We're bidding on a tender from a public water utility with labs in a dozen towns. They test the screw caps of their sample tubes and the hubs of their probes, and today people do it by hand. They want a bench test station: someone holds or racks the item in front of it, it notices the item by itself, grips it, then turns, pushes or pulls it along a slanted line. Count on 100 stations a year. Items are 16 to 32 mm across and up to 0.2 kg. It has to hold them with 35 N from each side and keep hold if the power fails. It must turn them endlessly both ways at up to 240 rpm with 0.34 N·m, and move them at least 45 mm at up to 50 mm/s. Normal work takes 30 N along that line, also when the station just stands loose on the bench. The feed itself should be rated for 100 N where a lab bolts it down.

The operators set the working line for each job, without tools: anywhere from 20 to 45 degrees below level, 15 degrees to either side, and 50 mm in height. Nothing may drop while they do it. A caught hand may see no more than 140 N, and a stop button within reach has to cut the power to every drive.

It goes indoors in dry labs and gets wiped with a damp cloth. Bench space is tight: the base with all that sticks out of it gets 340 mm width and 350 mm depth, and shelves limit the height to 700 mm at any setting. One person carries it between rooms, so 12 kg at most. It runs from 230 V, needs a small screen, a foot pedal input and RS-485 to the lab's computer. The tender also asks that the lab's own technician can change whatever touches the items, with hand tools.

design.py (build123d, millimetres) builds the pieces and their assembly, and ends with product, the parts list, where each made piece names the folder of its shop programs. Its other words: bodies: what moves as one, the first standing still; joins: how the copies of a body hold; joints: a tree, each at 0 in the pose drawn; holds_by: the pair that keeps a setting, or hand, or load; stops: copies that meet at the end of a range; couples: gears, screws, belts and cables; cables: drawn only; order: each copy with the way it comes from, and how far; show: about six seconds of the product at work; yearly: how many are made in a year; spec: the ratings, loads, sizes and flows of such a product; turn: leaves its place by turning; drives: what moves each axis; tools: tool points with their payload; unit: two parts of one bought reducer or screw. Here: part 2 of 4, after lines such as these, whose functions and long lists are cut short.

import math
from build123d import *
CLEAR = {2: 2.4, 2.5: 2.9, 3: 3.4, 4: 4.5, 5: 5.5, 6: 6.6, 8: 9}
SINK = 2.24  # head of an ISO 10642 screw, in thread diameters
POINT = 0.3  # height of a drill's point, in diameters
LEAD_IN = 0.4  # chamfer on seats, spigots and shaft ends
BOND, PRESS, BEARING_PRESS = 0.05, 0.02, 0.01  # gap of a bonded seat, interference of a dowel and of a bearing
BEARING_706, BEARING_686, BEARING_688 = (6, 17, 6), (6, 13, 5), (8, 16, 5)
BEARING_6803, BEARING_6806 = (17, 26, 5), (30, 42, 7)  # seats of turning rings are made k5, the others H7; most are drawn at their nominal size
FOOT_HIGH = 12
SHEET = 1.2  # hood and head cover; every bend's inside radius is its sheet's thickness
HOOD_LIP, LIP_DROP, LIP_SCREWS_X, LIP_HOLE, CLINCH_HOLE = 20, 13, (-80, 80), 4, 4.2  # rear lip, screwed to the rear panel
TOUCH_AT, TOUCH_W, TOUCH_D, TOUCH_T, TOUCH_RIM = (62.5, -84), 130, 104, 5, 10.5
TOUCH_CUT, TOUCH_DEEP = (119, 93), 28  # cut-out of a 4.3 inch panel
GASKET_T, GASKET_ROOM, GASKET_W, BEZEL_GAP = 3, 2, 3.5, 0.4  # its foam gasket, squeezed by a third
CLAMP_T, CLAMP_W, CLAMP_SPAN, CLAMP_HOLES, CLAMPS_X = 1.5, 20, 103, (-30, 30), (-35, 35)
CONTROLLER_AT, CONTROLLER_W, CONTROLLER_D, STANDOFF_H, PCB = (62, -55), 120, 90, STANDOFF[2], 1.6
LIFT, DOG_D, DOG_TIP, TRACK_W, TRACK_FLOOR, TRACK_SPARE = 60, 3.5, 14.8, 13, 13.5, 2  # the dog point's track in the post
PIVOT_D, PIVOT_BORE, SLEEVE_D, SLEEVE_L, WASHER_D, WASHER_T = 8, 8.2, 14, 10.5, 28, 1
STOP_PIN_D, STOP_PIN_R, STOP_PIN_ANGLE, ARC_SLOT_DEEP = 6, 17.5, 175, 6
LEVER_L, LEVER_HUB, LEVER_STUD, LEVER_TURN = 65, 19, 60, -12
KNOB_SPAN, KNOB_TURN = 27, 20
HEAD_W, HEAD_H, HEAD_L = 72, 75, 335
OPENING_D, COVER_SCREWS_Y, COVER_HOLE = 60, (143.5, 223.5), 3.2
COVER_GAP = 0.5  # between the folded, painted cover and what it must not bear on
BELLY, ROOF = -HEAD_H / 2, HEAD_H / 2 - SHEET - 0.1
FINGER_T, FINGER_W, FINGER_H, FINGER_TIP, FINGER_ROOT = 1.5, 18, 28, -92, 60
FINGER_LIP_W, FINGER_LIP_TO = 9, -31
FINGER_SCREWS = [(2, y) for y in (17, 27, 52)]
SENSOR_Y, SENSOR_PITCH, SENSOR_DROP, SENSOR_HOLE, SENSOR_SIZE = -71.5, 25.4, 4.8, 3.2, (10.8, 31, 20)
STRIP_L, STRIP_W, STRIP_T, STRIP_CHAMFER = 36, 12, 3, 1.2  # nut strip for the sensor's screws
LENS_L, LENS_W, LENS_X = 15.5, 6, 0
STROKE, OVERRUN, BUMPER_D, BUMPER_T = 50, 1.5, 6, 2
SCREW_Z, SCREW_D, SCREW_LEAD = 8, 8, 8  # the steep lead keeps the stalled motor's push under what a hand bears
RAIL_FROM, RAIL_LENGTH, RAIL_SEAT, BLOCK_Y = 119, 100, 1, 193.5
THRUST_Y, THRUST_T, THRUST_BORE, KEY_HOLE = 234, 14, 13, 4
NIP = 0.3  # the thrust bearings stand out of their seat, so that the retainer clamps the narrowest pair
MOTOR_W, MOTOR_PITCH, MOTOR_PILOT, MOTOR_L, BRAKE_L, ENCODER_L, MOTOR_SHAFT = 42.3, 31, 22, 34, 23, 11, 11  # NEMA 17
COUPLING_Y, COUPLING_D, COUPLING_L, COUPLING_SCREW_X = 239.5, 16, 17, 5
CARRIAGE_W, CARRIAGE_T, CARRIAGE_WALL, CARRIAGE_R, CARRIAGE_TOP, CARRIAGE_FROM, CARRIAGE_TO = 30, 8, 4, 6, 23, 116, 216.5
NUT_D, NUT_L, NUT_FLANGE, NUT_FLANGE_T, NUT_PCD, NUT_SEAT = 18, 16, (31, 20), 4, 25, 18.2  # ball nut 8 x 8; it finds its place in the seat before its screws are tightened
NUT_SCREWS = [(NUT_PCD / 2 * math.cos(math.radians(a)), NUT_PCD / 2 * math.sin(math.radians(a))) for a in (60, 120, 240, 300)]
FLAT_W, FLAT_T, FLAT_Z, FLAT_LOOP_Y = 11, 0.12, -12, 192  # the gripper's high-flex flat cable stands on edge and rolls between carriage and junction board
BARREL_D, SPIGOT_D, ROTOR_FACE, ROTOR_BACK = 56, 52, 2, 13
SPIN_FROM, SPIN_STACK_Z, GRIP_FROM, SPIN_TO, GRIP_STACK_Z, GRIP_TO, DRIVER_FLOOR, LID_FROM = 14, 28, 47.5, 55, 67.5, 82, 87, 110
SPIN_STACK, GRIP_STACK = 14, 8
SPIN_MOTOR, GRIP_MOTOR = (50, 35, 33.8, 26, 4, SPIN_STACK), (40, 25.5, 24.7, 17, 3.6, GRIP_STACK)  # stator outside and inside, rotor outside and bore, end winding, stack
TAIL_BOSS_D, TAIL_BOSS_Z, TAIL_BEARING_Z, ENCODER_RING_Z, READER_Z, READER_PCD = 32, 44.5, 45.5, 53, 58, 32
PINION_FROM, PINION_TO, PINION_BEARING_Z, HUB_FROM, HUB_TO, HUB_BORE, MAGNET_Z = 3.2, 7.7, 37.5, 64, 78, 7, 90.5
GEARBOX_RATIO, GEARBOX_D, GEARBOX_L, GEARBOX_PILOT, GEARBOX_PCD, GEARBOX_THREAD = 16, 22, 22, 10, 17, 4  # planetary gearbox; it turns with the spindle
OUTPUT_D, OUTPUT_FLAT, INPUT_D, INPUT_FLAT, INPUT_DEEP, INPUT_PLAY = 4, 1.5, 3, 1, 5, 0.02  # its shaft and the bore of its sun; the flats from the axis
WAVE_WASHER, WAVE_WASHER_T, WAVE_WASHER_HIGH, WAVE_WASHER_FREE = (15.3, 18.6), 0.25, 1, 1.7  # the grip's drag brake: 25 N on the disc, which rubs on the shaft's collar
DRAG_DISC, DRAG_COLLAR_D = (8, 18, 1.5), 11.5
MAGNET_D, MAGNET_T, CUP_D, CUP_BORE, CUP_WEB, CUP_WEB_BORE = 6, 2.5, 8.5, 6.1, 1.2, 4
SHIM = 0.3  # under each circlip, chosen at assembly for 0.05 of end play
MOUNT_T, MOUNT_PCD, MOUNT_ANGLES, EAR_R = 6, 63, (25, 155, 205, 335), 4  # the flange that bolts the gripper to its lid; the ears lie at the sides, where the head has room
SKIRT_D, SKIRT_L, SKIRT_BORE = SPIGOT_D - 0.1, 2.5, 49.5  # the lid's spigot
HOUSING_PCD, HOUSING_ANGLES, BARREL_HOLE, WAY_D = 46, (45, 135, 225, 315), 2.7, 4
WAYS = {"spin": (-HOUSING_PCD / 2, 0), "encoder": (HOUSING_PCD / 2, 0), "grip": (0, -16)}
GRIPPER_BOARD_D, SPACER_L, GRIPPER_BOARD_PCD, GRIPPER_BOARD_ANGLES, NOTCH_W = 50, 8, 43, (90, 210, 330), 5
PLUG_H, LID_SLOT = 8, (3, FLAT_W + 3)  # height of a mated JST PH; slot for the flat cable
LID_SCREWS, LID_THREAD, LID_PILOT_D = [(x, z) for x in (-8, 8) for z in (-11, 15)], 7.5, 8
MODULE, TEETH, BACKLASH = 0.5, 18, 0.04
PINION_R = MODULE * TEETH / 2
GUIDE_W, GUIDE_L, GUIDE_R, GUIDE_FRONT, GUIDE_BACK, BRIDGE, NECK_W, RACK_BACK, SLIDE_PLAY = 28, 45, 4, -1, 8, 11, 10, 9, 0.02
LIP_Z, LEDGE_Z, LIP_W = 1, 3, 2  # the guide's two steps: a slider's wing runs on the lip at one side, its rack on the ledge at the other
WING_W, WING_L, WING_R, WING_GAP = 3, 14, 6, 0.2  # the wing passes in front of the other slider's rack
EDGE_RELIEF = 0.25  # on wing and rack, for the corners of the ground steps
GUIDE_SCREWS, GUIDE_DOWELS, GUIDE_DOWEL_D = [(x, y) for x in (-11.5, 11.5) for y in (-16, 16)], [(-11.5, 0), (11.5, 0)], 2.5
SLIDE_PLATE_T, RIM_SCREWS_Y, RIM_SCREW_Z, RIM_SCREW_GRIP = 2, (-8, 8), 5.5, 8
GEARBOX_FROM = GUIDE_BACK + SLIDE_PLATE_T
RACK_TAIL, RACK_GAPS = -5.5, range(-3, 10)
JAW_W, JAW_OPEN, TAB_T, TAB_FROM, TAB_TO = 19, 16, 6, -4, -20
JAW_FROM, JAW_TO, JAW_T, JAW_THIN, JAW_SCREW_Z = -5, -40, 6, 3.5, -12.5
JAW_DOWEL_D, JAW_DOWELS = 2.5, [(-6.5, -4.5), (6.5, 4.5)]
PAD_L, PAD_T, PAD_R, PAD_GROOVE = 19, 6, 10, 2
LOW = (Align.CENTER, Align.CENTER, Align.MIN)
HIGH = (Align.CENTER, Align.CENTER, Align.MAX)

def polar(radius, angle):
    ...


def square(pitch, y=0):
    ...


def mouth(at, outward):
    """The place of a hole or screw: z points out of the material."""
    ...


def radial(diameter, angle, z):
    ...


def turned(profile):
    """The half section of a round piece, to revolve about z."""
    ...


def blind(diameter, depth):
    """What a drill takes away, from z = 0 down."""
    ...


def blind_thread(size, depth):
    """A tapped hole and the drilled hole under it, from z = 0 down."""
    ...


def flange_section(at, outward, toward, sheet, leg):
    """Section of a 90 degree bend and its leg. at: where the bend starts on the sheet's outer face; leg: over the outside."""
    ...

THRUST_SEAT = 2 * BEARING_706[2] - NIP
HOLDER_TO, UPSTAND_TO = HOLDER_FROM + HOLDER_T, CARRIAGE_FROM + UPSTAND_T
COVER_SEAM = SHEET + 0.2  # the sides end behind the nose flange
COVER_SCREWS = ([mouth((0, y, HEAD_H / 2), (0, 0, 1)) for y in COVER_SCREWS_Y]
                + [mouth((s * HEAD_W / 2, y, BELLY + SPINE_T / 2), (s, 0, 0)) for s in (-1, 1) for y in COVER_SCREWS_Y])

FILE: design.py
def make_head_cover():
    """Roof with two sides and the nose, in one blank."""
    x, bend = HEAD_W / 2 - 2 * SHEET, 2 * SHEET
    with BuildPart() as cover:
        with Locations((0, bend, HEAD_H / 2)):
            Box(2 * x, HEAD_L - bend, SHEET, align=(Align.CENTER, Align.MIN, Align.MAX))
        for side in (-1, 1):
            extrude(flange_section((side * x, bend, HEAD_H / 2), (side, 0, 0), (0, 0, -1), SHEET, HEAD_H), HEAD_L - bend, dir=(0, 1, 0))
            with Locations((side * (HEAD_W - SHEET) / 2, COVER_SEAM, BELLY)):
                Box(SHEET, bend - COVER_SEAM, HEAD_H - bend, align=(Align.CENTER, Align.MIN, Align.MIN))
        extrude(flange_section((0, bend, HEAD_H / 2), (0, -1, 0), (0, 0, -1), SHEET, HEAD_H - COVER_GAP), x, both=True)
        with Locations((0, 0, BELLY + COVER_GAP)):
            Box(HEAD_W, SHEET, HEAD_H - bend - COVER_GAP, align=(Align.CENTER, Align.MIN, Align.MIN))
        with Locations(mouth((0, 0, 0), (0, -1, 0))):
            Hole(OPENING_D / 2, bend)
        with Locations(*COVER_SCREWS):
            Hole(COVER_HOLE / 2, bend)
    return cover.part


SENSOR_HOLES = [mouth((FINGER_W / 2, SENSOR_Y + s * SENSOR_PITCH / 2, -SENSOR_DROP), (1, 0, 0)) for s in (-1, 1)]


def make_finger():
    """Folded channel that holds the work sensor ahead of the jaws. Its top is z = 0."""
    bend = 2 * FINGER_T
    with BuildPart() as finger:
        with BuildSketch():
            with Locations((-FINGER_W / 2, FINGER_TIP)):
                Rectangle(FINGER_W - bend, FINGER_ROOT - FINGER_TIP, align=Align.MIN)
            with Locations((LENS_X, SENSOR_Y)):
                SlotOverall(LENS_L, LENS_W, rotation=90, mode=Mode.SUBTRACT)
            with Locations(*FINGER_SCREWS):
                Circle(CLEAR[4] / 2, mode=Mode.SUBTRACT)
        extrude(amount=-FINGER_T)
        extrude(flange_section((FINGER_W / 2 - bend, FINGER_TIP, 0), (1, 0, 0), (0, 0, -1), FINGER_T, FINGER_H - bend), FINGER_ROOT - FINGER_TIP, dir=(0, 1, 0))
        extrude(flange_section((FINGER_W / 2, FINGER_TIP, bend - FINGER_H), (0, 0, -1), (-1, 0, 0), FINGER_T, FINGER_LIP_W), FINGER_LIP_TO - FINGER_TIP, dir=(0, 1, 0))
        with Locations(*SENSOR_HOLES):
            Hole(SENSOR_HOLE / 2, bend)
    return finger.part


STRIP_TOP = SENSOR_DROP - FINGER_T - 0.1
STRIP_THREADS = [(s * SENSOR_PITCH / 2, 0) for s in (-1, 1)]


def make_nut_strip():
    """Spot welded into the finger; the chamfer clears the bend. The sensor lies on z = 0."""
    with BuildPart() as strip:
        with BuildSketch():
            with Locations((0, STRIP_TOP - STRIP_W / 2)):
                RectangleRounded(STRIP_L, STRIP_W, 2)
        extrude(amount=STRIP_T)
        chamfer(strip.edges().group_by(Axis.Z)[-1], STRIP_CHAMFER)
        with Locations(*STRIP_THREADS):
            Hole(3 / 2)
    return strip.part


# ---------------------------------------------------------------- rotary gripper

TAIL_CLIP_Z, SHAFT_CLIP_Z, SHAFT_BEARING_Z = TAIL_BEARING_Z + BEARING_6803[2] + SHIM, DRIVER_FLOOR + SHIM, DRIVER_FLOOR - BEARING_686[2]
SPIN_ROTOR_Z, GRIP_ROTOR_Z = SPIN_STACK_Z - 2, GRIP_STACK_Z - 2
SPINDLE_GROOVE, SHAFT_GROOVE = (16.2, TAIL_CLIP_Z, 1.1), (5.7, SHAFT_CLIP_Z, 0.8)  # DIN 471: diameter, place, width
PINION_SEAT_TO, SPINDLE_END, SPINDLE_BORE, SPINDLE_RELIEF = PINION_BEARING_Z + BEARING_688[2], READER_Z - 0.5, 9, 12.5
GEARBOX_TO, SPIN_ROTOR_TO = GEARBOX_FROM + GEARBOX_L, SPIN_ROTOR_Z + SPIN_STACK + 4
GEARBOX_BORE, DRAG_BORE, DRAG_FACE = GEARBOX_D + 0.2, 19, GEARBOX_TO + WAVE_WASHER_HIGH + DRAG_DISC[2]
SPINDLE_SECTION = [
    (GEARBOX_BORE + 0.6, ROTOR_FACE), (BARREL_D, ROTOR_FACE, LEAD_IN), (BARREL_D, ROTOR_BACK, LEAD_IN), (33, ROTOR_BACK), (33, SPIN_FROM),
    (BEARING_6806[0], SPIN_FROM), (BEARING_6806[0], SPIN_ROTOR_Z, LEAD_IN), (SPIN_MOTOR[3] - BOND, SPIN_ROTOR_Z), (SPIN_MOTOR[3] - BOND, SPIN_ROTOR_TO, LEAD_IN),
    (19.5, SPIN_ROTOR_TO), (19.5, TAIL_BEARING_Z), (BEARING_6803[0], TAIL_BEARING_Z), (BEARING_6803[0], ENCODER_RING_Z, 0.3), (12 - BOND, ENCODER_RING_Z),
    (12 - BOND, SPINDLE_END, 0.3), (SPINDLE_BORE, SPINDLE_END), (SPINDLE_BORE, PINION_SEAT_TO + 1 + POINT * (SPINDLE_RELIEF - SPINDLE_BORE)), (SPINDLE_RELIEF, PINION_SEAT_TO + 1),
    (SPINDLE_RELIEF, PINION_SEAT_TO), (BEARING_688[1] - BEARING_PRESS, PINION_SEAT_TO), (BEARING_688[1] - BEARING_PRESS, PINION_BEARING_Z - 0.5, LEAD_IN), (DRAG_BORE, PINION_BEARING_Z - 0.5),
    (DRAG_BORE, GEARBOX_TO + 0.3), (GEARBOX_BORE, GEARBOX_TO + 0.3), (GEARBOX_BORE, GEARBOX_FROM + 0.6), (GEARBOX_BORE + 0.6, GEARBOX_FROM + 0.3)]
HEAD_ROOM_D, GUIDE_POCKET = 4.8, (GUIDE_W + 0.06, GUIDE_L + 0.06, GUIDE_R - 0.5)
RIM_SEAT_X, RIM_SINK_D = -GUIDE_W / 2 - RIM_SCREW_GRIP, 5.3  # DIN 974 counterbore for M2.5


def make_spindle():
    """The gripper's black face on a hollow shaft. Guide, racks and gearbox come out of it to the front as one, after two screws in its rim."""
    with BuildPart() as spindle:
        revolve(turned(SPINDLE_SECTION), Axis.Z)
        with BuildSketch(Plane.XY.offset(SPINDLE_GROOVE[1])):
            Circle(BEARING_6803[0])
            Circle(SPINDLE_GROOVE[0] / 2, mode=Mode.SUBTRACT)
        extrude(amount=SPINDLE_GROOVE[2], mode=Mode.SUBTRACT)
        with BuildSketch(Plane.XY.offset(ROTOR_FACE)):
            RectangleRounded(*GUIDE_POCKET)
        extrude(amount=GEARBOX_FROM - ROTOR_FACE, mode=Mode.SUBTRACT)
        with Locations(*[(x, y, ROTOR_BACK) for x, y in GUIDE_SCREWS]):
            Hole(HEAD_ROOM_D / 2, ROTOR_BACK - GEARBOX_FROM)
        with Locations(*[mouth((-BARREL_D / 2, y, RIM_SCREW_Z), (-1, 0, 0)) for y in RIM_SCREWS_Y]):
            CounterBoreHole(CLEAR[2.5] / 2, RIM_SINK_D / 2, BARREL_D / 2 + RIM_SEAT_X, BARREL_D / 2)
    return spindle.part


FRONT_SEAT_TO = SPIN_FROM + BEARING_6806[2]
SPIN_SECTION = [(BEARING_6806[1], SPIN_FROM, LEAD_IN), (BARREL_D, SPIN_FROM, LEAD_IN), (BARREL_D, SPIN_TO, 0.3), (SPIGOT_D, SPIN_TO, 0.3), (SPIGOT_D, GRIP_FROM - 0.5),
                (SPIN_MOTOR[0] + BOND, GRIP_FROM - 0.5, LEAD_IN), (SPIN_MOTOR[0] + BOND, SPIN_STACK_Z), (48, SPIN_STACK_Z), (48, FRONT_SEAT_TO + 2), (38, FRONT_SEAT_TO + 2),
                (38, FRONT_SEAT_TO), (BEARING_6806[1], FRONT_SEAT_TO)]
SPIN_SCREWS_Z, SPIGOT_THREAD = (GRIP_FROM + SPIN_TO) / 2, 5


def make_spin_housing():
    with BuildPart() as housing:
        revolve(turned(SPIN_SECTION), Axis.Z)
        with Locations(*[radial(BARREL_D, a, SPIN_SCREWS_Z) for a in HOUSING_ANGLES]):
            CounterSinkHole(BARREL_HOLE / 2, SINK * 2.5 / 2, 3, 90)
    return housing.part


GRIP_SECTION = [(22.5, TAIL_BOSS_Z), (TAIL_BOSS_D, TAIL_BOSS_Z, LEAD_IN), (TAIL_BOSS_D, GRIP_FROM), (SPIGOT_D - 0.04, GRIP_FROM, LEAD_IN), (SPIGOT_D - 0.04, SPIN_TO),
                (BARREL_D, SPIN_TO, 0.3), (BARREL_D, GRIP_TO, 0.3),
                (GRIP_MOTOR[0] + BOND, GRIP_TO, LEAD_IN), (GRIP_MOTOR[0] + BOND, GRIP_STACK_Z), (38, GRIP_STACK_Z), (38, READER_Z), (BEARING_6803[1], READER_Z, LEAD_IN),
                (BEARING_6803[1], TAIL_BEARING_Z), (22.5, TAIL_BEARING_Z)]
GALLERY = (46, READER_Z + 1, 5)  # recess that opens the wire ways to the encoder: diameter, place, width
HOUSING_SCREWS = [polar(HOUSING_PCD / 2, a) for a in HOUSING_ANGLES]
READER_SCREWS = [polar(READER_PCD / 2, a) for a in (90, 270)]
GRIP_THREADS = ([(2.5, SPIGOT_THREAD, radial(SPIGOT_D - 0.04, a, SPIN_SCREWS_Z)) for a in HOUSING_ANGLES]
                + [(3, 6.5, mouth((x, y, GRIP_TO), (0, 0, 1))) for x, y in HOUSING_SCREWS] + [(2, 4.5, mouth((x, y, READER_Z), (0, 0, 1))) for x, y in READER_SCREWS])


def make_grip_housing():
    with BuildPart() as housing:
        revolve(turned(GRIP_SECTION), Axis.Z)
        with Locations((0, 0, GALLERY[1])):
            Cylinder(GALLERY[0] / 2, GALLERY[2], align=LOW, mode=Mode.SUBTRACT)
        with Locations(WAYS["spin"], WAYS["encoder"]):
            Hole(WAY_D / 2, GRIP_TO)
        for size, depth, place in GRIP_THREADS:
            add(place * blind_thread(size, depth), mode=Mode.SUBTRACT)
    return housing.part


DRIVER_FROM, DRIVER_BORE, MOUNT_FROM, MOUNT_D = GRIP_TO - 2, 11, LID_FROM - MOUNT_T, MOUNT_PCD + 2 * EAR_R + 1
DRIVER_SECTION = [(DRIVER_BORE, DRIVER_FROM), (GRIP_MOTOR[0], DRIVER_FROM, LEAD_IN), (GRIP_MOTOR[0], GRIP_TO), (BARREL_D, GRIP_TO, 0.3), (BARREL_D, MOUNT_FROM), (MOUNT_D, MOUNT_FROM),
                  (MOUNT_D, LID_FROM), (SPIGOT_D, LID_FROM, 0.3), (SPIGOT_D, DRIVER_FLOOR), (BEARING_686[1], DRIVER_FLOOR, LEAD_IN), (BEARING_686[1], SHAFT_BEARING_Z), (DRIVER_BORE, SHAFT_BEARING_Z)]
GRIPPER_BOARD_HOLES = [polar(GRIPPER_BOARD_PCD / 2, a) for a in GRIPPER_BOARD_ANGLES]
MOUNT_SCREWS = [polar(MOUNT_PCD / 2, a) for a in MOUNT_ANGLES]


def mount_outline():
    """Outline of the driver housing's flange and of the lid: from the barrel, straight out to four ears."""
    ears = [Vector(spot) for spot in MOUNT_SCREWS]
    slant = math.degrees(math.acos((BARREL_D / 2 - EAR_R) / (MOUNT_PCD / 2)))
    with BuildSketch(mode=Mode.PRIVATE) as outline:
        Circle(BARREL_D / 2)
        Rectangle(2 * (ears[0].X + EAR_R), 2 * ears[0].Y)
        for ear in ears:
            outward = ear.normalized().rotate(Axis.Z, math.copysign(slant, ear.X * ear.Y))
            corners = [Vector(), ear, ear + outward * EAR_R, outward * BARREL_D / 2]
            Polygon(*corners[::1 if ear.X * ear.Y > 0 else -1], align=None)
        with Locations(*ears):
            Circle(EAR_R)
    return outline.sketch


def make_driver_housing():
    """Cup round the gripper board, with the gripper's mounting flange; its floor carries the pinion shaft's rear bearing."""
    with BuildPart() as housing:
        revolve(turned(DRIVER_SECTION), Axis.Z)
        extrude(mount_outline(), LID_FROM, dir=UP, mode=Mode.INTERSECT)
        for diameter, spots in ((CLEAR[3], HOUSING_SCREWS), (WAY_D, WAYS.values()), (2.5, GRIPPER_BOARD_HOLES)):
            with Locations(*spots):
                Hole(diameter / 2, DRIVER_FLOOR)
        with Locations(*MOUNT_SCREWS):
            Hole(CLEAR[3] / 2, LID_FROM)
    return housing.part


SKIRT_FROM, LID_TO = LID_FROM - SKIRT_L, CARRIAGE_FROM + 3
LID_SECTION = [(0, LID_FROM), (SKIRT_BORE, LID_FROM), (SKIRT_BORE, SKIRT_FROM, 0.2), (SKIRT_D, SKIRT_FROM, LEAD_IN), (SKIRT_D, LID_FROM), (MOUNT_D, LID_FROM),
               (MOUNT_D, CARRIAGE_FROM), (LID_PILOT_D - 0.03, CARRIAGE_FROM), (LID_PILOT_D - 0.03, LID_TO, LEAD_IN), (0, LID_TO)]
LID_HOLES = [mouth((x, -z, LID_FROM), (0, 0, -1)) for x, z in LID_SCREWS]
FLAT_X = (CARRIAGE_W + FLAT_T) / 2
LID_WAY = (CARRIAGE_W / 2, -FLAT_Z)


def make_gripper_lid():
    """Screwed to the carriage; its spigot centres the gripper, and its face squares it."""
    with BuildPart() as lid:
        revolve(turned(LID_SECTION), Axis.Z)
        extrude(mount_outline(), LID_TO, dir=UP, mode=Mode.INTERSECT)
        with Locations(*LID_HOLES):
            CounterSinkHole(CLEAR[4] / 2, SINK * 4 / 2, CARRIAGE_FROM - LID_FROM, 90)
        with BuildSketch(Plane.XY.offset(LID_FROM)):
            with Locations(LID_WAY):
                SlotOverall(LID_SLOT[1], LID_SLOT[0], rotation=90)
        extrude(amount=CARRIAGE_FROM - LID_FROM, mode=Mode.SUBTRACT)
        with Locations(*MOUNT_SCREWS):
            Hole(3 / 2, CARRIAGE_FROM)
    return lid.part


def make_gripper_board():
    """Its notches lie over the wire ways, and let the motors' and the encoder's wires up to their sockets."""
    with BuildPart() as board:
        with BuildSketch():
            Circle(GRIPPER_BOARD_D / 2)
            for x, y in WAYS.values():
                SlotCenterPoint((1.5 * x, 1.5 * y), (x, y), NOTCH_W, mode=Mode.SUBTRACT)
            with Locations(*GRIPPER_BOARD_HOLES):
                Circle(1.35, mode=Mode.SUBTRACT)
        extrude(amount=PCB)
    return board.part


PRESSURE, SHAFT_END = math.radians(20), MAGNET_Z - CUP_WEB
SHAFT_FROM, JOURNAL_FROM, INPUT_FLAT_TO = GEARBOX_TO - INPUT_DEEP + 0.5, GEARBOX_TO + 0.8, GEARBOX_TO + 0.3
SHAFT_SECTION = [
    (0, SHAFT_FROM), (INPUT_D - 2 * INPUT_PLAY, SHAFT_FROM, 0.3), (INPUT_D - 2 * INPUT_PLAY, JOURNAL_FROM), (DRAG_DISC[0] - 0.1, JOURNAL_FROM, 0.3), (DRAG_DISC[0] - 0.1, DRAG_FACE), (DRAG_COLLAR_D, DRAG_FACE),
    (DRAG_COLLAR_D, PINION_BEARING_Z - 1), (9.5, PINION_BEARING_Z - 1), (9.5, PINION_BEARING_Z), (BEARING_688[0], PINION_BEARING_Z),
    (BEARING_688[0], PINION_SEAT_TO + 1), (7.8, PINION_SEAT_TO + 1.5), (7.8, HUB_FROM), (HUB_BORE - BOND, HUB_FROM), (HUB_BORE - BOND, HUB_TO), (6.8, HUB_TO + 0.5),
    (6.8, SHAFT_BEARING_Z), (BEARING_686[0], SHAFT_BEARING_Z), (BEARING_686[0], SHAFT_END, 0.3), (0, SHAFT_END)]


def flatted(diameter, flat):
    """Section of a shaft or bore with a flat toward +x."""
    with BuildSketch(mode=Mode.PRIVATE) as section:
        Circle(diameter / 2)
        with Locations((flat, 0)):
            Rectangle(diameter, diameter, align=(Align.MIN, Align.CENTER), mode=Mode.SUBTRACT)
    return section.sketch


def pinion_gap():
    """One gap between two involute teeth, about the x axis."""
    base, root, rim = PINION_R * math.cos(PRESSURE), PINION_R - 1.25 * MODULE, PINION_R + 1.2 * MODULE
    involute = lambda r: math.tan(math.acos(base / r)) - math.acos(base / r)
    half = lambda r: math.degrees((math.pi * MODULE / 2 + BACKLASH) / (2 * PINION_R) + involute(r) - involute(PINION_R))
    flank = [polar(r, half(r)) for r in (base + (rim - base) * k / 4 for k in range(5))]
    other = [(x, -y) for x, y in flank]
    with BuildSketch(mode=Mode.PRIVATE) as gap:
        with BuildLine():
            Spline(*flank)
            Spline(*other)
            Line(flank[-1], other[-1])
            Polyline(flank[0], polar(root, half(base)), polar(root, -half(base)), other[0])
        make_face()
    return gap.sketch


def make_pinion_shaft():
    """The grip motor's shaft; its flat plugs into the gearbox's sun pinion, and the drag brake rubs on its collar."""
    with BuildPart() as shaft:
        revolve(turned(SHAFT_SECTION), Axis.Z)
        with BuildSketch(Plane.XY.offset(SHAFT_GROOVE[1])):
            Circle(BEARING_686[0])
            Circle(SHAFT_GROOVE[0] / 2, mode=Mode.SUBTRACT)
        extrude(amount=SHAFT_GROOVE[2], mode=Mode.SUBTRACT)
        with Locations((INPUT_FLAT - INPUT_PLAY, 0, INPUT_FLAT_TO)):
            Box(INPUT_D, INPUT_D, INPUT_DEEP, align=(Align.MIN, Align.CENTER, Align.MAX), mode=Mode.SUBTRACT)
    return shaft.part


PINION_BORE, PINION_FLAT = OUTPUT_D + BOND, OUTPUT_FLAT + BOND / 2


def make_jaw_pinion():
    """Bonded on the flat of the gearbox's shaft."""
    gap, bore = pinion_gap(), flatted(PINION_BORE, PINION_FLAT)
    with BuildPart() as pinion:
        with BuildSketch(Plane.XY.offset(PINION_FROM)):
            Circle(PINION_R + MODULE)
            add(bore, mode=Mode.SUBTRACT)
            with PolarLocations(0, TEETH, start_angle=180 / TEETH):
                add(gap, mode=Mode.SUBTRACT)
        extrude(amount=PINION_TO - PINION_FROM)
    return pinion.part


GEARBOX_SCREWS = [polar(GEARBOX_PCD / 2, a) for a in HOUSING_ANGLES]
GEARBOX_SEAT, GEARBOX_SINK_D = GEARBOX_PILOT + 0.02, 5.8
LOCATOR_D, LOCATOR_SLOT_L = GUIDE_DOWEL_D + PRESS, GUIDE_DOWEL_D + 0.4  # the first dowel places the plate by a hole; the second only clocks it, in a slot


def make_slide_plate():
    """Closes the guide's back and carries the gearbox; the racks run on it in grease."""
    with BuildPart() as plate:
        with BuildSketch(Plane.XY.offset(GUIDE_BACK)):
            RectangleRounded(GUIDE_W - 0.4, GUIDE_L - 0.4, GUIDE_R)
            Circle(GEARBOX_SEAT / 2, mode=Mode.SUBTRACT)
            with Locations(*GUIDE_SCREWS):
                Circle(CLEAR[2.5] / 2, mode=Mode.SUBTRACT)
            with Locations(GUIDE_DOWELS[0]):
                Circle(LOCATOR_D / 2, mode=Mode.SUBTRACT)
            with Locations(GUIDE_DOWELS[1]):
                SlotOverall(LOCATOR_SLOT_L, LOCATOR_D, mode=Mode.SUBTRACT)
        extrude(amount=SLIDE_PLATE_T)
        with Locations(*[mouth((x, y, GUIDE_BACK), (0, 0, -1)) for x, y in GEARBOX_SCREWS]):
            CounterSinkHole(BARREL_HOLE / 2, GEARBOX_SINK_D / 2, SLIDE_PLATE_T, 90)
    return plate.part


HUB_SECTION = [(HUB_BORE, HUB_FROM, 0.2), (20, HUB_FROM, 0.3), (20, GRIP_ROTOR_Z), (GRIP_MOTOR[3] - BOND, GRIP_ROTOR_Z), (GRIP_MOTOR[3] - BOND, HUB_TO, LEAD_IN), (HUB_BORE, HUB_TO)]


def make_rotor_hub():
    with BuildPart() as hub:
        revolve(turned(HUB_SECTION), Axis.Z)
    return hub.part


CUP_FROM, CUP_TO = SHAFT_END - 1, MAGNET_Z + MAGNET_T
CUP_SECTION = [(CUP_BORE, CUP_FROM, 0.2), (CUP_D, CUP_FROM, 0.2), (CUP_D, CUP_TO, 0.2), (CUP_BORE, CUP_TO, 0.2), (CUP_BORE, MAGNET_Z), (CUP_WEB_BORE, MAGNET_Z),
               (CUP_WEB_BORE, SHAFT_END), (CUP_BORE, SHAFT_END)]


def make_magnet_cup():
    """Centres the grip encoder's magnet, and keeps it off the steel shaft, which would short its field."""
    with BuildPart() as cup:
        revolve(turned(CUP_SECTION), Axis.Z)
    return cup.part


GUIDE_THREAD, GUIDE_DOWEL_DEEP, RELIEF_R = 5, 5, 1.5
RIM_THREADS = [mouth((-GUIDE_W / 2, y, RIM_SCREW_Z), (-1, 0, 0)) for y in RIM_SCREWS_Y]
WING_X = NECK_W / 2 + LIP_W
CHANNELS = [(2 * (RACK_BACK + SLIDE_PLAY), LEDGE_Z), (2 * (WING_X + SLIDE_PLAY), LIP_Z)]  # for the racks and for the wings: width, floor
RELIEFS = [(a * (NECK_W / 2 + SLIDE_PLAY - 1), b * (BRIDGE / 2 + 1)) for a in (-1, 1) for b in (-1, 1)]


def make_jaw_guide():
    """A stepped T-slot that holds both sliders on the slide plate; the bridge covers the pinion and stops the jaws."""
    with BuildPart() as guide:
        with BuildSketch(Plane.XY.offset(GUIDE_FRONT)):
            RectangleRounded(GUIDE_W, GUIDE_L, GUIDE_R)
            with Locations((0, (GUIDE_L + BRIDGE) / 2), (0, -(GUIDE_L + BRIDGE) / 2)):
                Rectangle(NECK_W + 2 * SLIDE_PLAY, GUIDE_L, mode=Mode.SUBTRACT)
            with Locations(*RELIEFS):
                Circle(RELIEF_R, mode=Mode.SUBTRACT)
        extrude(amount=GUIDE_BACK - GUIDE_FRONT)
        for wide, floor in CHANNELS:
            with Locations((0, 0, floor)):
                Box(wide, GUIDE_L, GUIDE_BACK, align=LOW, mode=Mode.SUBTRACT)
        for x, y in GUIDE_SCREWS:
            add(Pos(x, y, GUIDE_BACK) * blind_thread(2.5, GUIDE_THREAD), mode=Mode.SUBTRACT)
        for x, y in GUIDE_DOWELS:
            add(Pos(x, y, GUIDE_BACK) * blind(GUIDE_DOWEL_D - PRESS, GUIDE_DOWEL_DEEP), mode=Mode.SUBTRACT)
        with Locations(*RIM_THREADS):
            Hole(2.5 / 2, GUIDE_W / 2)
    return guide.part


RACK_Z, WING_Z = (LEDGE_Z + SLIDE_PLAY, GUIDE_BACK - SLIDE_PLAY), (LIP_Z + SLIDE_PLAY, LEDGE_Z - WING_GAP)
BODY_X, TAB_END = 2 * MODULE - PINION_R, JAW_OPEN + TAB_T  # the slider's body stays clear of the other rack's teeth
SLIDER_OUTLINE = [(-JAW_W / 2, TAB_TO), (JAW_W / 2, TAB_TO), (JAW_W / 2, TAB_FROM), (NECK_W / 2, TAB_FROM), (NECK_W / 2, RACK_Z[0]), (RACK_BACK, RACK_Z[0]), (RACK_BACK, RACK_Z[1]),
                  (BODY_X, RACK_Z[1]), (BODY_X, WING_Z[1]), (-WING_X, WING_Z[1]), (-WING_X, WING_Z[0]), (-NECK_W / 2, WING_Z[0]), (-NECK_W / 2, TAB_FROM), (-JAW_W / 2, TAB_FROM)]

def make_rack_slider():
    """The tab that carries a jaw, on a T-head: one arm is the rack, the other a wing. It is drawn open, and slides along y."""
    half = lambda depth: math.pi * MODULE / 4 + BACKLASH / 2 - depth * math.tan(PRESSURE)
    with BuildPart() as slider:
        with BuildSketch(Plane.XZ.offset(-JAW_OPEN)):
            Polygon(*SLIDER_OUTLINE, align=None)
            with Locations((0, JAW_SCREW_Z)):
                Circle(5 / 2, mode=Mode.SUBTRACT)
                with Locations(*JAW_DOWELS):
                    Circle((JAW_DOWEL_D - PRESS) / 2, mode=Mode.SUBTRACT)
        extrude(amount=-TAB_T)
        with BuildSketch(Plane.XY.offset(WING_Z[0])) as wing:
            with Locations((-WING_X, TAB_END)):
                Rectangle(WING_W, WING_L, align=(Align.MIN, Align.MAX))
                Rectangle(WING_X + NECK_W / 2, TAB_T, align=(Align.MIN, Align.MAX))
            fillet(wing.vertices().group_by(Axis.X)[1].sort_by(Axis.Y)[-1], WING_R)
        extrude(amount=WING_Z[1] - WING_Z[0])
        with BuildSketch(Plane.XY.offset(RACK_Z[0])):
            with Locations((PINION_R - MODULE, RACK_TAIL)):
                Rectangle(RACK_BACK - PINION_R + MODULE, JAW_OPEN - RACK_TAIL, align=Align.MIN)
            with Locations(*[(PINION_R, k * math.pi * MODULE) for k in RACK_GAPS]):
                Polygon(*[(d, s * half(d)) for d, s in ((-MODULE, -1), (1.25 * MODULE, -1), (1.25 * MODULE, 1), (-MODULE, 1))], align=None, mode=Mode.SUBTRACT)
        extrude(amount=RACK_Z[1] - RACK_Z[0])
        with Locations((RACK_BACK, 0, RACK_Z[0]), (-WING_X, 0, WING_Z[0])):
            Box(2 * EDGE_RELIEF, GUIDE_L, 2 * EDGE_RELIEF, mode=Mode.SUBTRACT)
    return slider.part


JAW_DOWEL_DEEP = 4


def make_jaw():
    """Its inner face is z = 0, its screw at the origin, and y runs to the tip."""
    with BuildPart() as jaw:
        with BuildSketch() as outline:
            with Locations((0, JAW_SCREW_Z - JAW_FROM)):
                Rectangle(JAW_W, JAW_FROM - JAW_TO, align=(Align.CENTER, Align.MIN))
            chamfer(outline.vertices().group_by(Axis.Y)[0], 1.5)
            fillet(outline.vertices().group_by(Axis.Y)[-1], 2.5)
        extrude(amount=JAW_T)
        with Locations((0, JAW_SCREW_Z - TAB_TO, JAW_THIN)):
            Box(JAW_W, JAW_FROM - JAW_TO, JAW_T, align=(Align.CENTER, Align.MIN, Align.MIN), mode=Mode.SUBTRACT)
        with Locations((0, 0, JAW_T)):
            CounterSinkHole(CLEAR[5] / 2, SINK * 5 / 2, counter_sink_angle=90)
        for x, z in JAW_DOWELS:
            add(mouth((x, -z, 0), (0, 0, -1)) * blind(JAW_DOWEL_D + PRESS, JAW_DOWEL_DEEP), mode=Mode.SUBTRACT)
    return jaw.part


def make_jaw_pad():
    """Rubber pad with a round groove; it is bonded on z = 0. The pair takes caps and hubs of 16 to 32 mm."""
    with BuildPart() as pad:
        with BuildSketch():
            RectangleRounded(JAW_W, PAD_L, 1)
        extrude(amount=PAD_T, taper=2)
        with Locations((0, 0, PAD_T - PAD_GROOVE + PAD_R)):
            Cylinder(PAD_R, 2 * PAD_L, rotation=(90, 0, 0), mode=Mode.SUBTRACT)
    return pad.part


# ---------------------------------------------------------------- standard parts

CAP_HEAD = {2: (3.8, 1.5), 2.5: (4.5, 2), 3: (5.5, 2.5), 4: (7, 3), 5: (8.5, 4), 6: (10, 5)}  # ISO 4762: head, key
BUTTON_HEAD = {2.5: (4.7, 1.4, 1.5), 3: (5.7, 1.65, 2), 4: (7.6, 2.2, 2.5)}  # ISO 7380: head, height, key
SUNK_KEY = {2.5: 1.5, 3: 2, 4: 2.5, 5: 3}  # ISO 10642


def make_screw(head, size, length, top, key):
    """head: corners of the head's section, from the shank to its top."""
    with BuildPart() as screw:
        revolve(turned([(0, -length), (size, -length, 0.1 * size), *head, (0, top)]), Axis.Z)
        with BuildSketch(Plane.XY.offset(top)):
            RegularPolygon(key / 2, 6, major_radius=False)
        extrude(amount=-0.4 * size, mode=Mode.SUBTRACT)
    return screw.part


def make_cap_screw(size, length):
    head, key = CAP_HEAD[size]
    return make_screw([(size, 0), (head, 0), (head, size, 0.08 * size)], size, length, size, key)


def make_button_screw(size, length):
    head, high, key = BUTTON_HEAD[size]
    return make_screw([(size, 0), (head, 0), (head, 0.15 * high), (0.9 * head, 0.42 * high), (0.7 * head, 0.75 * high), (0.42 * head, high)], size, length, high, key)


def make_sunk_screw(size, length):
    return make_screw([(size, (1 - SINK) * size / 2), (SINK * size, 0)], size, length, 0, SUNK_KEY[size])


def make_set_screw(size, length):
    return make_screw([(size, 0)], size, length, 0, size / 2)


DOG_SCREW_L, DOG_L = 16, 2.5


def make_dog_screw():
    """ISO 4028, M5."""
    with BuildPart() as screw:
        add(make_set_screw(5, DOG_SCREW_L - DOG_L))
        with Locations((0, 0, -DOG_SCREW_L)):
            Cylinder(DOG_D / 2, DOG_L, align=LOW)
    return screw.part


def make_ring(bore, outside, width):
    """Washers, spacers, ring magnets and bearing rings."""
    with BuildPart() as ring:
        Cylinder(outside / 2, width, align=LOW)
        Hole(bore / 2)
    return ring.part


def make_disc(diameter, thick):
    with BuildPart() as disc:
        revolve(turned([(0, 0), (diameter, 0, 0.15), (diameter, thick, 0.15), (0, thick)]), Axis.Z)
    return disc.part


def make_inner_ring(bore, outside, width):
    return make_ring(bore, bore + 0.32 * (outside - bore), width)


def make_outer_ring(bore, outside, width):
    with BuildPart() as ring:
        inside = bore + 0.32 * (outside - bore) + 0.4
        revolve(turned([(inside, 0), (outside, 0, 0.3), (outside, width, 0.3), (inside, width)]), Axis.Z)
    return ring.part


def make_nut(size, flats, high):
    with BuildPart() as nut:
        with BuildSketch():
            RegularPolygon(flats / 2, 6, major_radius=False)
        extrude(amount=high)
        revolve(turned([(size, 0), (flats, 0), (1.2 * flats, 0.06 * flats), (1.2 * flats, high - 0.06 * flats), (flats, high), (size, high)]), Axis.Z, mode=Mode.INTERSECT)
    return nut.part


def make_dowel(diameter, length):
    with BuildPart() as dowel:
        revolve(turned([(0, 0), (diameter, 0, 0.1 * diameter), (diameter, length, 0.1 * diameter), (0, length)]), Axis.Z)
    return dowel.part


def make_pull_dowel():
    """ISO 8735, 6 x 16; its M4 thread opens at z = 0."""
    with BuildPart() as dowel:
        add(make_dowel(STOP_PIN_D, 16))
        with Locations(mouth((0, 0, 0), (0, 0, -1))):
            Hole(4 / 2, 6)
    return dowel.part


LOCK_NUT_H = 5


def make_lock_nut():
    """Its collar bears on the inner ring alone."""
    with BuildPart() as nut:
        add(make_ring(6, 9, 1))
        with Locations((0, 0, 1)):
            add(make_nut(6, 10, LOCK_NUT_H - 1))
    return nut.part


def make_clinch_nut():
    with BuildPart() as nut:
        revolve(turned([(3, -0.9), (CLINCH_HOLE, -0.9), (CLINCH_HOLE, 0), (6.3, 0), (6.3, 1.5), (3, 1.5)]), Axis.Z)
    return nut.part


STUD_L, STUD_FLANGE, EARTH_NUT_H = 10, 1, 3.2


def make_weld_stud():
    """ISO 13918 PT, M4."""
    with BuildPart() as stud:
        revolve(turned([(0, 0), (5.5, 0), (5.5, STUD_FLANGE, 0.25), (3.54, STUD_FLANGE), (3.54, 2), (4, 2), (4, STUD_L, 0.4), (0, STUD_L)]), Axis.Z)
    return stud.part


def make_o_ring(bore, cord):
    with BuildPart() as ring:
        Torus((bore + cord) / 2, cord / 2)
    return ring.part


def make_circlip(groove, thick, back, lug, hole):
    """DIN 471, as it sits in its groove."""
    inner, gap, wide = groove / 2, 0.22 * groove, 2 * hole
    across = gap / 2 + wide / 2
    with BuildPart() as clip:
        with BuildSketch():
            with Locations((0, 0.2 * back)):
                Circle(inner + 0.8 * back)
            with Locations((-across, -0.6 * inner), (across, -0.6 * inner)):
                Rectangle(wide, inner + lug, align=(Align.CENTER, Align.MAX))
            Circle(inner + lug, mode=Mode.INTERSECT)
            Circle(inner, mode=Mode.SUBTRACT)
            Rectangle(gap, inner + 2 * lug, align=(Align.CENTER, Align.MAX), mode=Mode.SUBTRACT)
            with Locations(*[(s * across, -math.sqrt((inner + lug - hole) ** 2 - across**2)) for s in (-1, 1)]):
                Circle(hole / 2, mode=Mode.SUBTRACT)
        extrude(amount=thick)
    return clip.part


def make_standoff(size, flats, high, stud, deep):
    with BuildPart() as standoff:
        with BuildSketch():
            RegularPolygon(flats / 2, 6, major_radius=False)
        extrude(amount=high)
        Cylinder(size / 2, stud, align=HIGH)
        with Locations((0, 0, high)):
            Hole(size / 2, deep)
    return standoff.part


def make_p_clip(cable, reach, width, screw):
    """It lies on z = 0; the cable runs along y, the screw stands at x = reach."""
    with BuildPart() as clip:
        with BuildSketch(Plane.XZ):
            with Locations((0, cable / 2 + 1)):
                Circle(cable / 2 + 1)
            Rectangle(reach + width / 2, 1.5, align=Align.MIN)
            with Locations((0, cable / 2 + 1)):
                Circle(cable / 2, mode=Mode.SUBTRACT)
        extrude(amount=width / 2, both=True)
        with Locations((reach, 0)):
            Hole(CLEAR[screw] / 2)
    return clip.part


def make_wave_washer():
    """Three waves, drawn at its working height."""
    wave = (WAVE_WASHER_HIGH - WAVE_WASHER_T) / 2
    rims = [Edge.make_spline([(*polar(diameter / 2, a), wave + wave * math.cos(math.radians(3 * a))) for a in range(0, 360, 10)], periodic=True) for diameter in WAVE_WASHER]
    with BuildPart() as washer:
        extrude(Face.make_surface_from_curves(*rims), amount=WAVE_WASHER_T, dir=(0, 0, 1))
    return washer.part


TOOTHED_T, TERMINAL_T = 0.5, 0.8


def make_toothed_washer():
    with BuildPart() as washer:
        add(make_ring(4.3, 8, TOOTHED_T))
        with PolarLocations(4, 11):
            Box(1.6, 0.4, TOOTHED_T, align=LOW, mode=Mode.SUBTRACT)
    return washer.part


def make_ring_terminal():
    with BuildPart() as terminal:
        with BuildSketch():
            Circle(4.25)
            Rectangle(8, 4, align=(Align.MIN, Align.CENTER))
            Circle(2.15, mode=Mode.SUBTRACT)
        extrude(amount=TERMINAL_T)
        with Locations((12, 0, 2.2)):
            Cylinder(2.2, 10, rotation=(0, 90, 0))
            Cylinder(1.3, 10, rotation=(0, 90, 0), mode=Mode.SUBTRACT)
    return terminal.part


def make_bumper():
    with BuildPart() as bumper:
        Cone(BUMPER_D / 2 - 0.5, BUMPER_D / 2, BUMPER_T, align=HIGH)
    return bumper.part


FOOT_SEAT = 3.4


def make_rubber_foot():
    with BuildPart() as foot:
        revolve(turned([(5.3, 0), (25, 0), (21, -FOOT_HIGH, 1), (11, -FOOT_HIGH), (11, -FOOT_SEAT), (5.3, -FOOT_SEAT)]), Axis.Z)
    return foot.part


# Disc spring DIN 2093 A 16; with the lever back against its nuts the four in series still press with 750 N
DISC_SPRING_OD = 16  # outside
DISC_SPRING_ID = 8.2  # inside
DISC_SPRING_T = 0.9  # thickness
DISC_SPRING_FREE = 1.25  # height, unloaded


def make_disc_spring_disc():
    """As the tight lever presses it: flat."""
    with BuildPart() as disc:
        with BuildSketch(Plane.XZ):
            with Locations((DISC_SPRING_ID / 2, 0)):
                Rectangle((DISC_SPRING_OD - DISC_SPRING_ID) / 2, DISC_SPRING_T, align=Align.MIN)
            fillet(vertices(), 0.12 * DISC_SPRING_T)
        revolve(axis=Axis.Z)
    return disc.part


# Strain relief bushing
BUSHING_HOLE = 12  # panel hole, diameter
BUSHING_FLATS = 10.8  # panel hole, across its two flats
BUSHING_PANEL = 2.4  # thickest panel; the thinnest is 0.8
BUSHING_HEAD = 15  # head, largest width
BUSHING_HEAD_T = 6.4  # head stands out from the panel
BUSHING_LENGTH = 16  # length in all
BUSHING_CORD_W = 6  # cord width
BUSHING_CORD_H = 6  # cord height; equal to the width if round


def make_trunk_bushing():
    tail, corner = BUSHING_LENGTH - BUSHING_HEAD_T, min(BUSHING_CORD_W, BUSHING_CORD_H) / 2 - 0.01
    with BuildPart() as bushing:
        Cylinder(BUSHING_HOLE / 2 - 0.1, BUSHING_PANEL + 0.1, align=(Align.CENTER, Align.CENTER, Align.MAX))
        with Locations((0, 0, -tail)):
            Cone(BUSHING_HOLE / 2 - 0.9, BUSHING_HOLE / 2 + 0.5, tail - BUSHING_PANEL - 0.1, align=(Align.CENTER, Align.CENTER, Align.MIN))  # snaps behind the panel
        Box(2 * BUSHING_HOLE, BUSHING_FLATS - 0.2, 2 * BUSHING_LENGTH, mode=Mode.INTERSECT)
        with BuildSketch():
            Circle(BUSHING_HEAD / 2)
            Rectangle(BUSHING_HEAD, BUSHING_FLATS + 2.4, mode=Mode.INTERSECT)
        extrude(amount=BUSHING_HEAD_T)
        fillet(bushing.faces().sort_by(Axis.Z)[-1].edges(), 0.8)
        with BuildSketch(Plane.XY.offset(-tail)):
            RectangleRounded(BUSHING_CORD_W, BUSHING_CORD_H, corner)
        extrude(amount=BUSHING_LENGTH, mode=Mode.SUBTRACT)
        for y, z in ((0.5, -tail), (-0.5, -0.35 * tail), (0.5, 0.4 * BUSHING_HEAD_T)):
            with BuildSketch(Plane.XY.offset(z)):
                with Locations((0, y)):
                    RectangleRounded(BUSHING_CORD_W, BUSHING_CORD_H, corner)
            extrude(amount=0.4 * tail, mode=Mode.SUBTRACT)  # what stays between are the ridges that bend and grip the cord
        with Locations((0, 0, -tail)):
            Box(2 * BUSHING_HOLE, 0.3, tail, align=(Align.CENTER, Align.CENTER, Align.MIN), mode=Mode.SUBTRACT)  # split between the halves
        with Locations((0, 0, 0)):
            Box(BUSHING_HEAD, 0.3, BUSHING_HEAD_T, align=(Align.MAX, Align.CENTER, Align.MIN), mode=Mode.SUBTRACT)  # the other side of the head is the hinge
    return bushing.part


# ---------------------------------------------------------------- bought units

def make_clamping_lever():
    """M8 lever; its seat is z = 0 and the handle points along x."""
    with BuildPart() as lever:
        for x, z, wide, thick in ((0, 24, 14, 11), (0.5 * LEVER_L, 26, 12.5, 8.5), (LEVER_L, 28, 11, 6)):
            with BuildSketch(Plane((x, 0, z), x_dir=(0, 1, 0), z_dir=(1, 0, 0))):
                RectangleRounded(wide, thick, 2.5)
        loft(ruled=True)
        fillet(lever.edges().group_by(Axis.X)[-1], 2)
        revolve(turned([(0, -LEVER_STUD), (PIVOT_D, -LEVER_STUD, 0.8), (PIVOT_D, 0),
                        (13, 0, 0.5), (13, 8), (LEVER_HUB - 1, 8, 0.5), (LEVER_HUB, 20), (LEVER_HUB + 1.5, 21), (LEVER_HUB + 1.5, 31, 1.5), (12, 31), (12, 35, 1.5), (0, 35)]), Axis.Z)
    return lever.part


KNOB_STUD, KNOB_TIP, KNOB_H = 16, 2, 13


def make_wing_knob():
    """M6, with a brass tip that spares the post; its seat is z = 0."""
    with BuildPart() as knob:
        with BuildSketch(Plane.XZ) as wings:
            Polygon((-5, 2), (5, 2), (KNOB_SPAN / 2, 7), (KNOB_SPAN / 2, KNOB_H), (-KNOB_SPAN / 2, KNOB_H), (-KNOB_SPAN / 2, 7), align=None)
            fillet(wings.vertices().group_by(Axis.Y)[-1], 4)
        extrude(amount=2.5, both=True)
        revolve(turned([(0, -KNOB_STUD), (4, -KNOB_STUD), (4, KNOB_TIP - KNOB_STUD), (6, KNOB_TIP - KNOB_STUD, 0.6), (6, 0), (13, 0, 0.5), (11, KNOB_H, 1), (0, KNOB_H)]), Axis.Z)
    return knob.part


TOUCH_THREADS = [(x, y) for x in CLAMPS_X for y in CLAMP_HOLES]


def make_touch_panel():
    with BuildPart() as panel:
        with BuildSketch(Plane.XY.offset(BEZEL_GAP)):
            RectangleRounded(TOUCH_W, TOUCH_D, 4)
        extrude(amount=TOUCH_T - BEZEL_GAP)
        with BuildSketch(Plane.XY.offset(GASKET_ROOM)):
            RectangleRounded(TOUCH_W - 2, TOUCH_D - 2, 3)
        extrude(amount=-GASKET_ROOM, mode=Mode.SUBTRACT)
        fillet(panel.edges().group_by(Axis.Z)[-1], 0.8)
        with BuildSketch(Plane.XY.offset(TOUCH_T)):
            RectangleRounded(TOUCH_W - 2 * TOUCH_RIM, TOUCH_D - 2 * TOUCH_RIM, 1)
        extrude(amount=-0.5, mode=Mode.SUBTRACT)
        with BuildSketch(Plane.XY.offset(GASKET_ROOM)):
            RectangleRounded(TOUCH_CUT[0] - 1, TOUCH_CUT[1] - 1, 2)
        extrude(amount=-TOUCH_DEEP - GASKET_ROOM)
        with Locations(*[mouth((x, y, -TOUCH_DEEP), (0, 0, -1)) for x, y in TOUCH_THREADS]):
            Hole(4 / 2, 8)
        with Locations((0, 0, -TOUCH_DEEP)):
            Box(20, 9, 6, align=HIGH)  # socket for supply and RS-485
    return panel.part


def make_panel_gasket():
    """Drawn unsqueezed, from the bezel's recess down."""
    wide, deep = (size + 1 for size in TOUCH_CUT)
    with BuildPart() as gasket:
        with BuildSketch(Plane.XY.offset(GASKET_ROOM)):
            RectangleRounded(wide + 2 * GASKET_W, deep + 2 * GASKET_W, 3)
            RectangleRounded(wide, deep, 1, mode=Mode.SUBTRACT)
        extrude(amount=-GASKET_T)
    return gasket.part


def make_work_sensor():
    """Diffuse photoelectric sensor, in the finger's coordinates; its lens looks up through the slot."""
    wide, long, high = SENSOR_SIZE
    with BuildPart() as sensor:
        with Locations((FINGER_W / 2 - FINGER_T - STRIP_T - wide / 2, SENSOR_Y, -FINGER_T - 0.1)):
            Box(wide, long, high, align=HIGH)
        chamfer(sensor.edges().filter_by(Axis.Y), 1)
        with BuildSketch(Plane.XY.offset(-0.1)):
            with Locations((LENS_X, SENSOR_Y)):
                SlotOverall(LENS_L - 0.6, LENS_W - 0.6, rotation=90)
        extrude(amount=-2 * FINGER_T)
        with Locations(*SENSOR_HOLES):
            Hole(SENSOR_HOLE / 2, FINGER_W)
    return sensor.part


def make_stator(outside, inside, rotor, bore, winding, stack):
    """Frameless motor; the stack's first face is z = 0."""
    with BuildPart() as stator:
        out, hollow = outside - 4, inside + 2.6
        revolve(turned([(inside, 0), (hollow, 0), (hollow, -winding, 1), (out, -winding, 1), (out, 0), (outside, 0), (outside, stack), (out, stack),
                        (out, stack + winding, 1), (hollow, stack + winding, 1), (hollow, stack), (inside, stack)]), Axis.Z)
        with PolarLocations(inside / 2, 12):
            Box(2.4, 1.2, stack, align=LOW, mode=Mode.SUBTRACT)  # slot mouths
    return stator.part


def make_rotor(outside, inside, rotor, bore, winding, stack):
    with BuildPart() as magnets:
        add(make_ring(bore, rotor, stack + 4))
        with PolarLocations(rotor / 2, 14):
            Box(3, 0.5, stack + 4, align=LOW, mode=Mode.SUBTRACT)  # between the magnets
    return magnets.part


SUN_D, SUN_FROM, SUN_TO, CARRIER_D, CARRIER_FROM, OUTPUT_L = 6, 14.5, GEARBOX_L - 0.6, 12, 8, 7.4


def make_gearbox():
    """The case; its face is z = 0, and its shaft points to -z. The planets and their teeth stay undrawn."""
    with BuildPart() as case:
        revolve(turned([(OUTPUT_D + 0.1, -1.5), (GEARBOX_PILOT, -1.5, 0.2), (GEARBOX_PILOT, 0), (GEARBOX_D, 0, LEAD_IN), (GEARBOX_D, GEARBOX_L, LEAD_IN), (INPUT_D + 1, GEARBOX_L),
                        (INPUT_D + 1, SUN_TO + 0.1), (SUN_D + 0.2, SUN_TO + 0.1), (SUN_D + 0.2, SUN_FROM), (CARRIER_D + 0.2, SUN_FROM), (CARRIER_D + 0.2, CARRIER_FROM - 0.1),
                        (OUTPUT_D + 0.1, CARRIER_FROM - 0.1)]), Axis.Z)
        with Locations(*[mouth((x, y, 0), (0, 0, -1)) for x, y in GEARBOX_SCREWS]):
            Hole(2.5 / 2, GEARBOX_THREAD)
    return case.part


def make_gearbox_output():
    with BuildPart() as shaft:
        revolve(turned([(0, -OUTPUT_L), (OUTPUT_D, -OUTPUT_L, 0.3), (OUTPUT_D, CARRIER_FROM), (CARRIER_D, CARRIER_FROM), (CARRIER_D, SUN_FROM - 0.1), (0, SUN_FROM - 0.1)]), Axis.Z)
        with Locations((OUTPUT_FLAT, 0, -2)):
            Box(OUTPUT_D, OUTPUT_D, OUTPUT_L, align=(Align.MIN, Align.CENTER, Align.MAX), mode=Mode.SUBTRACT)
    return shaft.part


def make_gearbox_sun():
    bore = flatted(INPUT_D, INPUT_FLAT)
    with BuildPart() as sun:
        with Locations((0, 0, SUN_FROM)):
            Cylinder(SUN_D / 2, SUN_TO - SUN_FROM, align=LOW)
        with BuildSketch(Plane.XY.offset(GEARBOX_L)):
            add(bore)
        extrude(amount=-INPUT_DEEP, mode=Mode.SUBTRACT)
    return sun.part


def make_encoder_reader():
    with BuildPart() as reader:
        add(make_ring(14, 37, PCB))
        with Locations(*READER_SCREWS):
            Hole(2.2 / 2)
        with Locations((12, 0, PCB), (-12, 0, PCB)):
            Box(5, 7, 1.2, align=LOW)
    return reader.part


THRUST_FROM, THRUST_TO = THRUST_Y - THRUST_SEAT, THRUST_Y + NIP
SCREW_TIP, LOCK_THREAD_TO, DRIVE_END_TO = HOLDER_TO - NUT_L - STROKE - 2 * OVERRUN, THRUST_TO + LOCK_NUT_H, COUPLING_Y + 7.5


def make_ball_screw():
    """Rolled 8 x 8 with one machined end, along z; so short a screw needs no bearing at its tip. The ball thread is drawn at its major diameter."""
    with BuildPart() as screw:
        revolve(turned([(0, SCREW_TIP), (SCREW_D, SCREW_TIP, 0.5), (SCREW_D, THRUST_FROM, 0.3), (6, THRUST_FROM), (6, LOCK_THREAD_TO, 0.3), (4, LOCK_THREAD_TO),
                        (4, DRIVE_END_TO, 0.4), (0, DRIVE_END_TO)]), Axis.Z)
    return screw.part


def make_ball_nut():
    """The flange seats on z = 0."""
    with BuildPart() as nut:
        Cylinder(NUT_FLANGE[0] / 2, NUT_FLANGE_T, align=LOW)
        Box(NUT_FLANGE[1], NUT_FLANGE[0], NUT_FLANGE_T, align=LOW, mode=Mode.INTERSECT)
        with Locations(*NUT_SCREWS):
            Hole(CLEAR[3] / 2)
        Cylinder((NUT_D - 0.02) / 2, NUT_L, align=HIGH)
        Hole(SCREW_D / 2)
    return nut.part


def make_coupling():
    """Bellows between two clamp hubs, bores 4 and 5."""
    with BuildPart() as coupling:
        folds = [(COUPLING_D - 4 * (k % 2) - 1, 5.5 + k) for k in range(7)]
        revolve(turned([(4, 0, 0.3), (COUPLING_D, 0, 0.5), (COUPLING_D, 5.5), *folds, (COUPLING_D, 11.5), (COUPLING_D, COUPLING_L, 0.5), (5, COUPLING_L, 0.3), (5, 11.5), (9, 11.5), (9, 5.5), (4, 5.5)]), Axis.Z)
        with Locations(*[mouth((-COUPLING_SCREW_X, -COUPLING_D / 2, z), (0, -1, 0)) for z in (2.75, COUPLING_L - 2.75)]):
            Hole(1.9, 5)  # the clamp screws' seats
    return coupling.part


MOTOR_OUTLETS = {"motor": (MOTOR_L - 5, 9), "brake": (MOTOR_L + 12, 16), "encoder": (MOTOR_L + BRAKE_L + 5, 23)}  # behind the flange, over the tool axis


def make_feed_motor():
    """NEMA 17 stepper with a brake and an encoder on its rear; the flange is z = 0 and y is up."""
    with BuildPart() as motor:
        for start, length, corner in ((0, 8, 4.5), (8, MOTOR_L - 17, 6), (MOTOR_L - 9, 9, 4.5), (MOTOR_L + BRAKE_L, ENCODER_L, 4.5)):
            with BuildSketch(Plane.XY.offset(-start)) as body:
                Rectangle(MOTOR_W, MOTOR_W)
                chamfer(body.vertices(), corner)
            extrude(amount=-length)
        with Locations((0, 0, -MOTOR_L)):
            Cylinder(MOTOR_W / 2 - 0.5, BRAKE_L, align=HIGH)
        Cylinder(MOTOR_PILOT / 2, 2, align=LOW)
        with Locations(*[(MOTOR_W / 2 + 1.5, z - SCREW_Z, -behind) for behind, z in MOTOR_OUTLETS.values()]):
            Box(13, 6, 6)
        with Locations((0, 0, 2)):
            Hole(2.6, MOTOR_L + BRAKE_L + 8)
        with Locations(*square(MOTOR_PITCH)):
            Hole(3 / 2, 4.5)
    return motor.part


def make_feed_motor_shaft():
    with BuildPart() as shaft:
        revolve(turned([(0, MOTOR_SHAFT), (5, MOTOR_SHAFT, 0.3), (5, -MOTOR_L - BRAKE_L - 5.5), (0, -MOTOR_L - BRAKE_L - 5.5)]), Axis.Z)
    return shaft.part


# Miniature profile rail 12 with a long block; it bears moments of 36 N m
RAIL_WR = 12  # rail width
RAIL_HR = 8  # rail height
RAIL_WAIST = 10  # rail width between the ball tracks
RAIL_PITCH = 25  # rail holes' pitch
RAIL_END = 5  # least distance from a rail hole to the rail's end
RAIL_HOLE = 3.5  # rail's screw hole
RAIL_HEAD = 6  # counterbore diameter
RAIL_SINK = 4.5  # counterbore depth
RAIL_H = 13  # height from the rail's underside to the carriage's top
RAIL_GAP = 3  # carriage's height above the rail's underside
RAIL_W = 27  # carriage width
RAIL_BODY = 27  # carriage width below the flange; W where it has none
RAIL_FLANGE = 4  # flange thickness
RAIL_LC = 45.4  # carriage length over its end caps
RAIL_LB = 32.4  # length of its steel block
RAIL_BX = 20  # carriage holes' pitch along the rail
RAIL_BY = 20  # carriage holes' pitch across
RAIL_TH = 3  # carriage holes' thread
RAIL_DEEP = 3.5  # carriage holes' thread depth


def rail_helper(length, play):  # the rail's section, grown by the play, drawn along x
    w, n, h = RAIL_WR / 2 + play, RAIL_WAIST / 2 + play, RAIL_HR
    with BuildPart() as bar:
        with BuildSketch(Plane.YZ):
            with BuildLine():
                Polyline((0, -play), (w, -play), (w, h * 0.45), (n, h * 0.58), (n, h * 0.68), (w, h * 0.8), (w, h * 0.95 + play), (w - h * 0.05, h + play), (0, h + play), close=True)
            make_face()
            mirror(about=Plane.YZ)
        extrude(amount=length / 2, both=True)
    return bar.part


def make_rail_rail():
    count = int((RAIL_LENGTH - 2 * RAIL_END) // RAIL_PITCH) + 1
    with BuildPart() as rail:
        add(rail_helper(RAIL_LENGTH, 0))
        with Locations((0, 0, RAIL_HR)):
            with GridLocations(RAIL_PITCH, 1, count, 1):
                CounterBoreHole(RAIL_HOLE / 2, RAIL_HEAD / 2, RAIL_SINK)
    return rail.part


def make_rail_carriage():
    with BuildPart() as carriage:
        with Locations((0, 0, RAIL_H)):
            Box(RAIL_LB, RAIL_BODY, RAIL_H - RAIL_GAP, align=(Align.CENTER, Align.CENTER, Align.MAX))
            Box(RAIL_LB, RAIL_W, RAIL_FLANGE, align=(Align.CENTER, Align.CENTER, Align.MAX))
        chamfer(carriage.edges().filter_by(Axis.X).group_by(Axis.Z)[-1], RAIL_H * 0.02)
        with Locations((0, 0, RAIL_GAP)):  # the plastic end caps, a little smaller than the block
            Box(RAIL_LC, RAIL_BODY * 0.97, (RAIL_H - RAIL_GAP) * 0.95, align=(Align.CENTER, Align.CENTER, Align.MIN))
        with Locations((RAIL_LC / 2 - RAIL_H * 0.04, 0, RAIL_GAP), (RAIL_H * 0.04 - RAIL_LC / 2, 0, RAIL_GAP)):  # the line between cap and end seal
            Box(0.3, RAIL_W, RAIL_H, align=(Align.CENTER, Align.CENTER, Align.MIN), mode=Mode.SUBTRACT)
            Box(0.3, RAIL_BODY * 0.94, (RAIL_H - RAIL_GAP) * 0.92, align=(Align.CENTER, Align.CENTER, Align.MIN))
        add(rail_helper(RAIL_LC, 0.15), mode=Mode.SUBTRACT)
        with Locations((0, 0, RAIL_H - RAIL_DEEP / 2)):
            with GridLocations(RAIL_BX, RAIL_BY, 2, 2):
                Cylinder(RAIL_TH / 2, RAIL_DEEP, mode=Mode.SUBTRACT)
    return carriage.part


# Enclosed supply, 24 V
SUPPLY_L = 129  # length
SUPPLY_W = 97  # width
SUPPLY_H = 30  # height
SUPPLY_HOLES = [[-52.5, -38.5], [-52.5, 38.5], [52.5, -38.5], [52.5, 38.5]]  # threaded holes in the base, x and y
SUPPLY_THREAD = 3  # their thread
SUPPLY_SCREW_IN = 2  # how deep a screw may enter the base; longer ones would reach its board
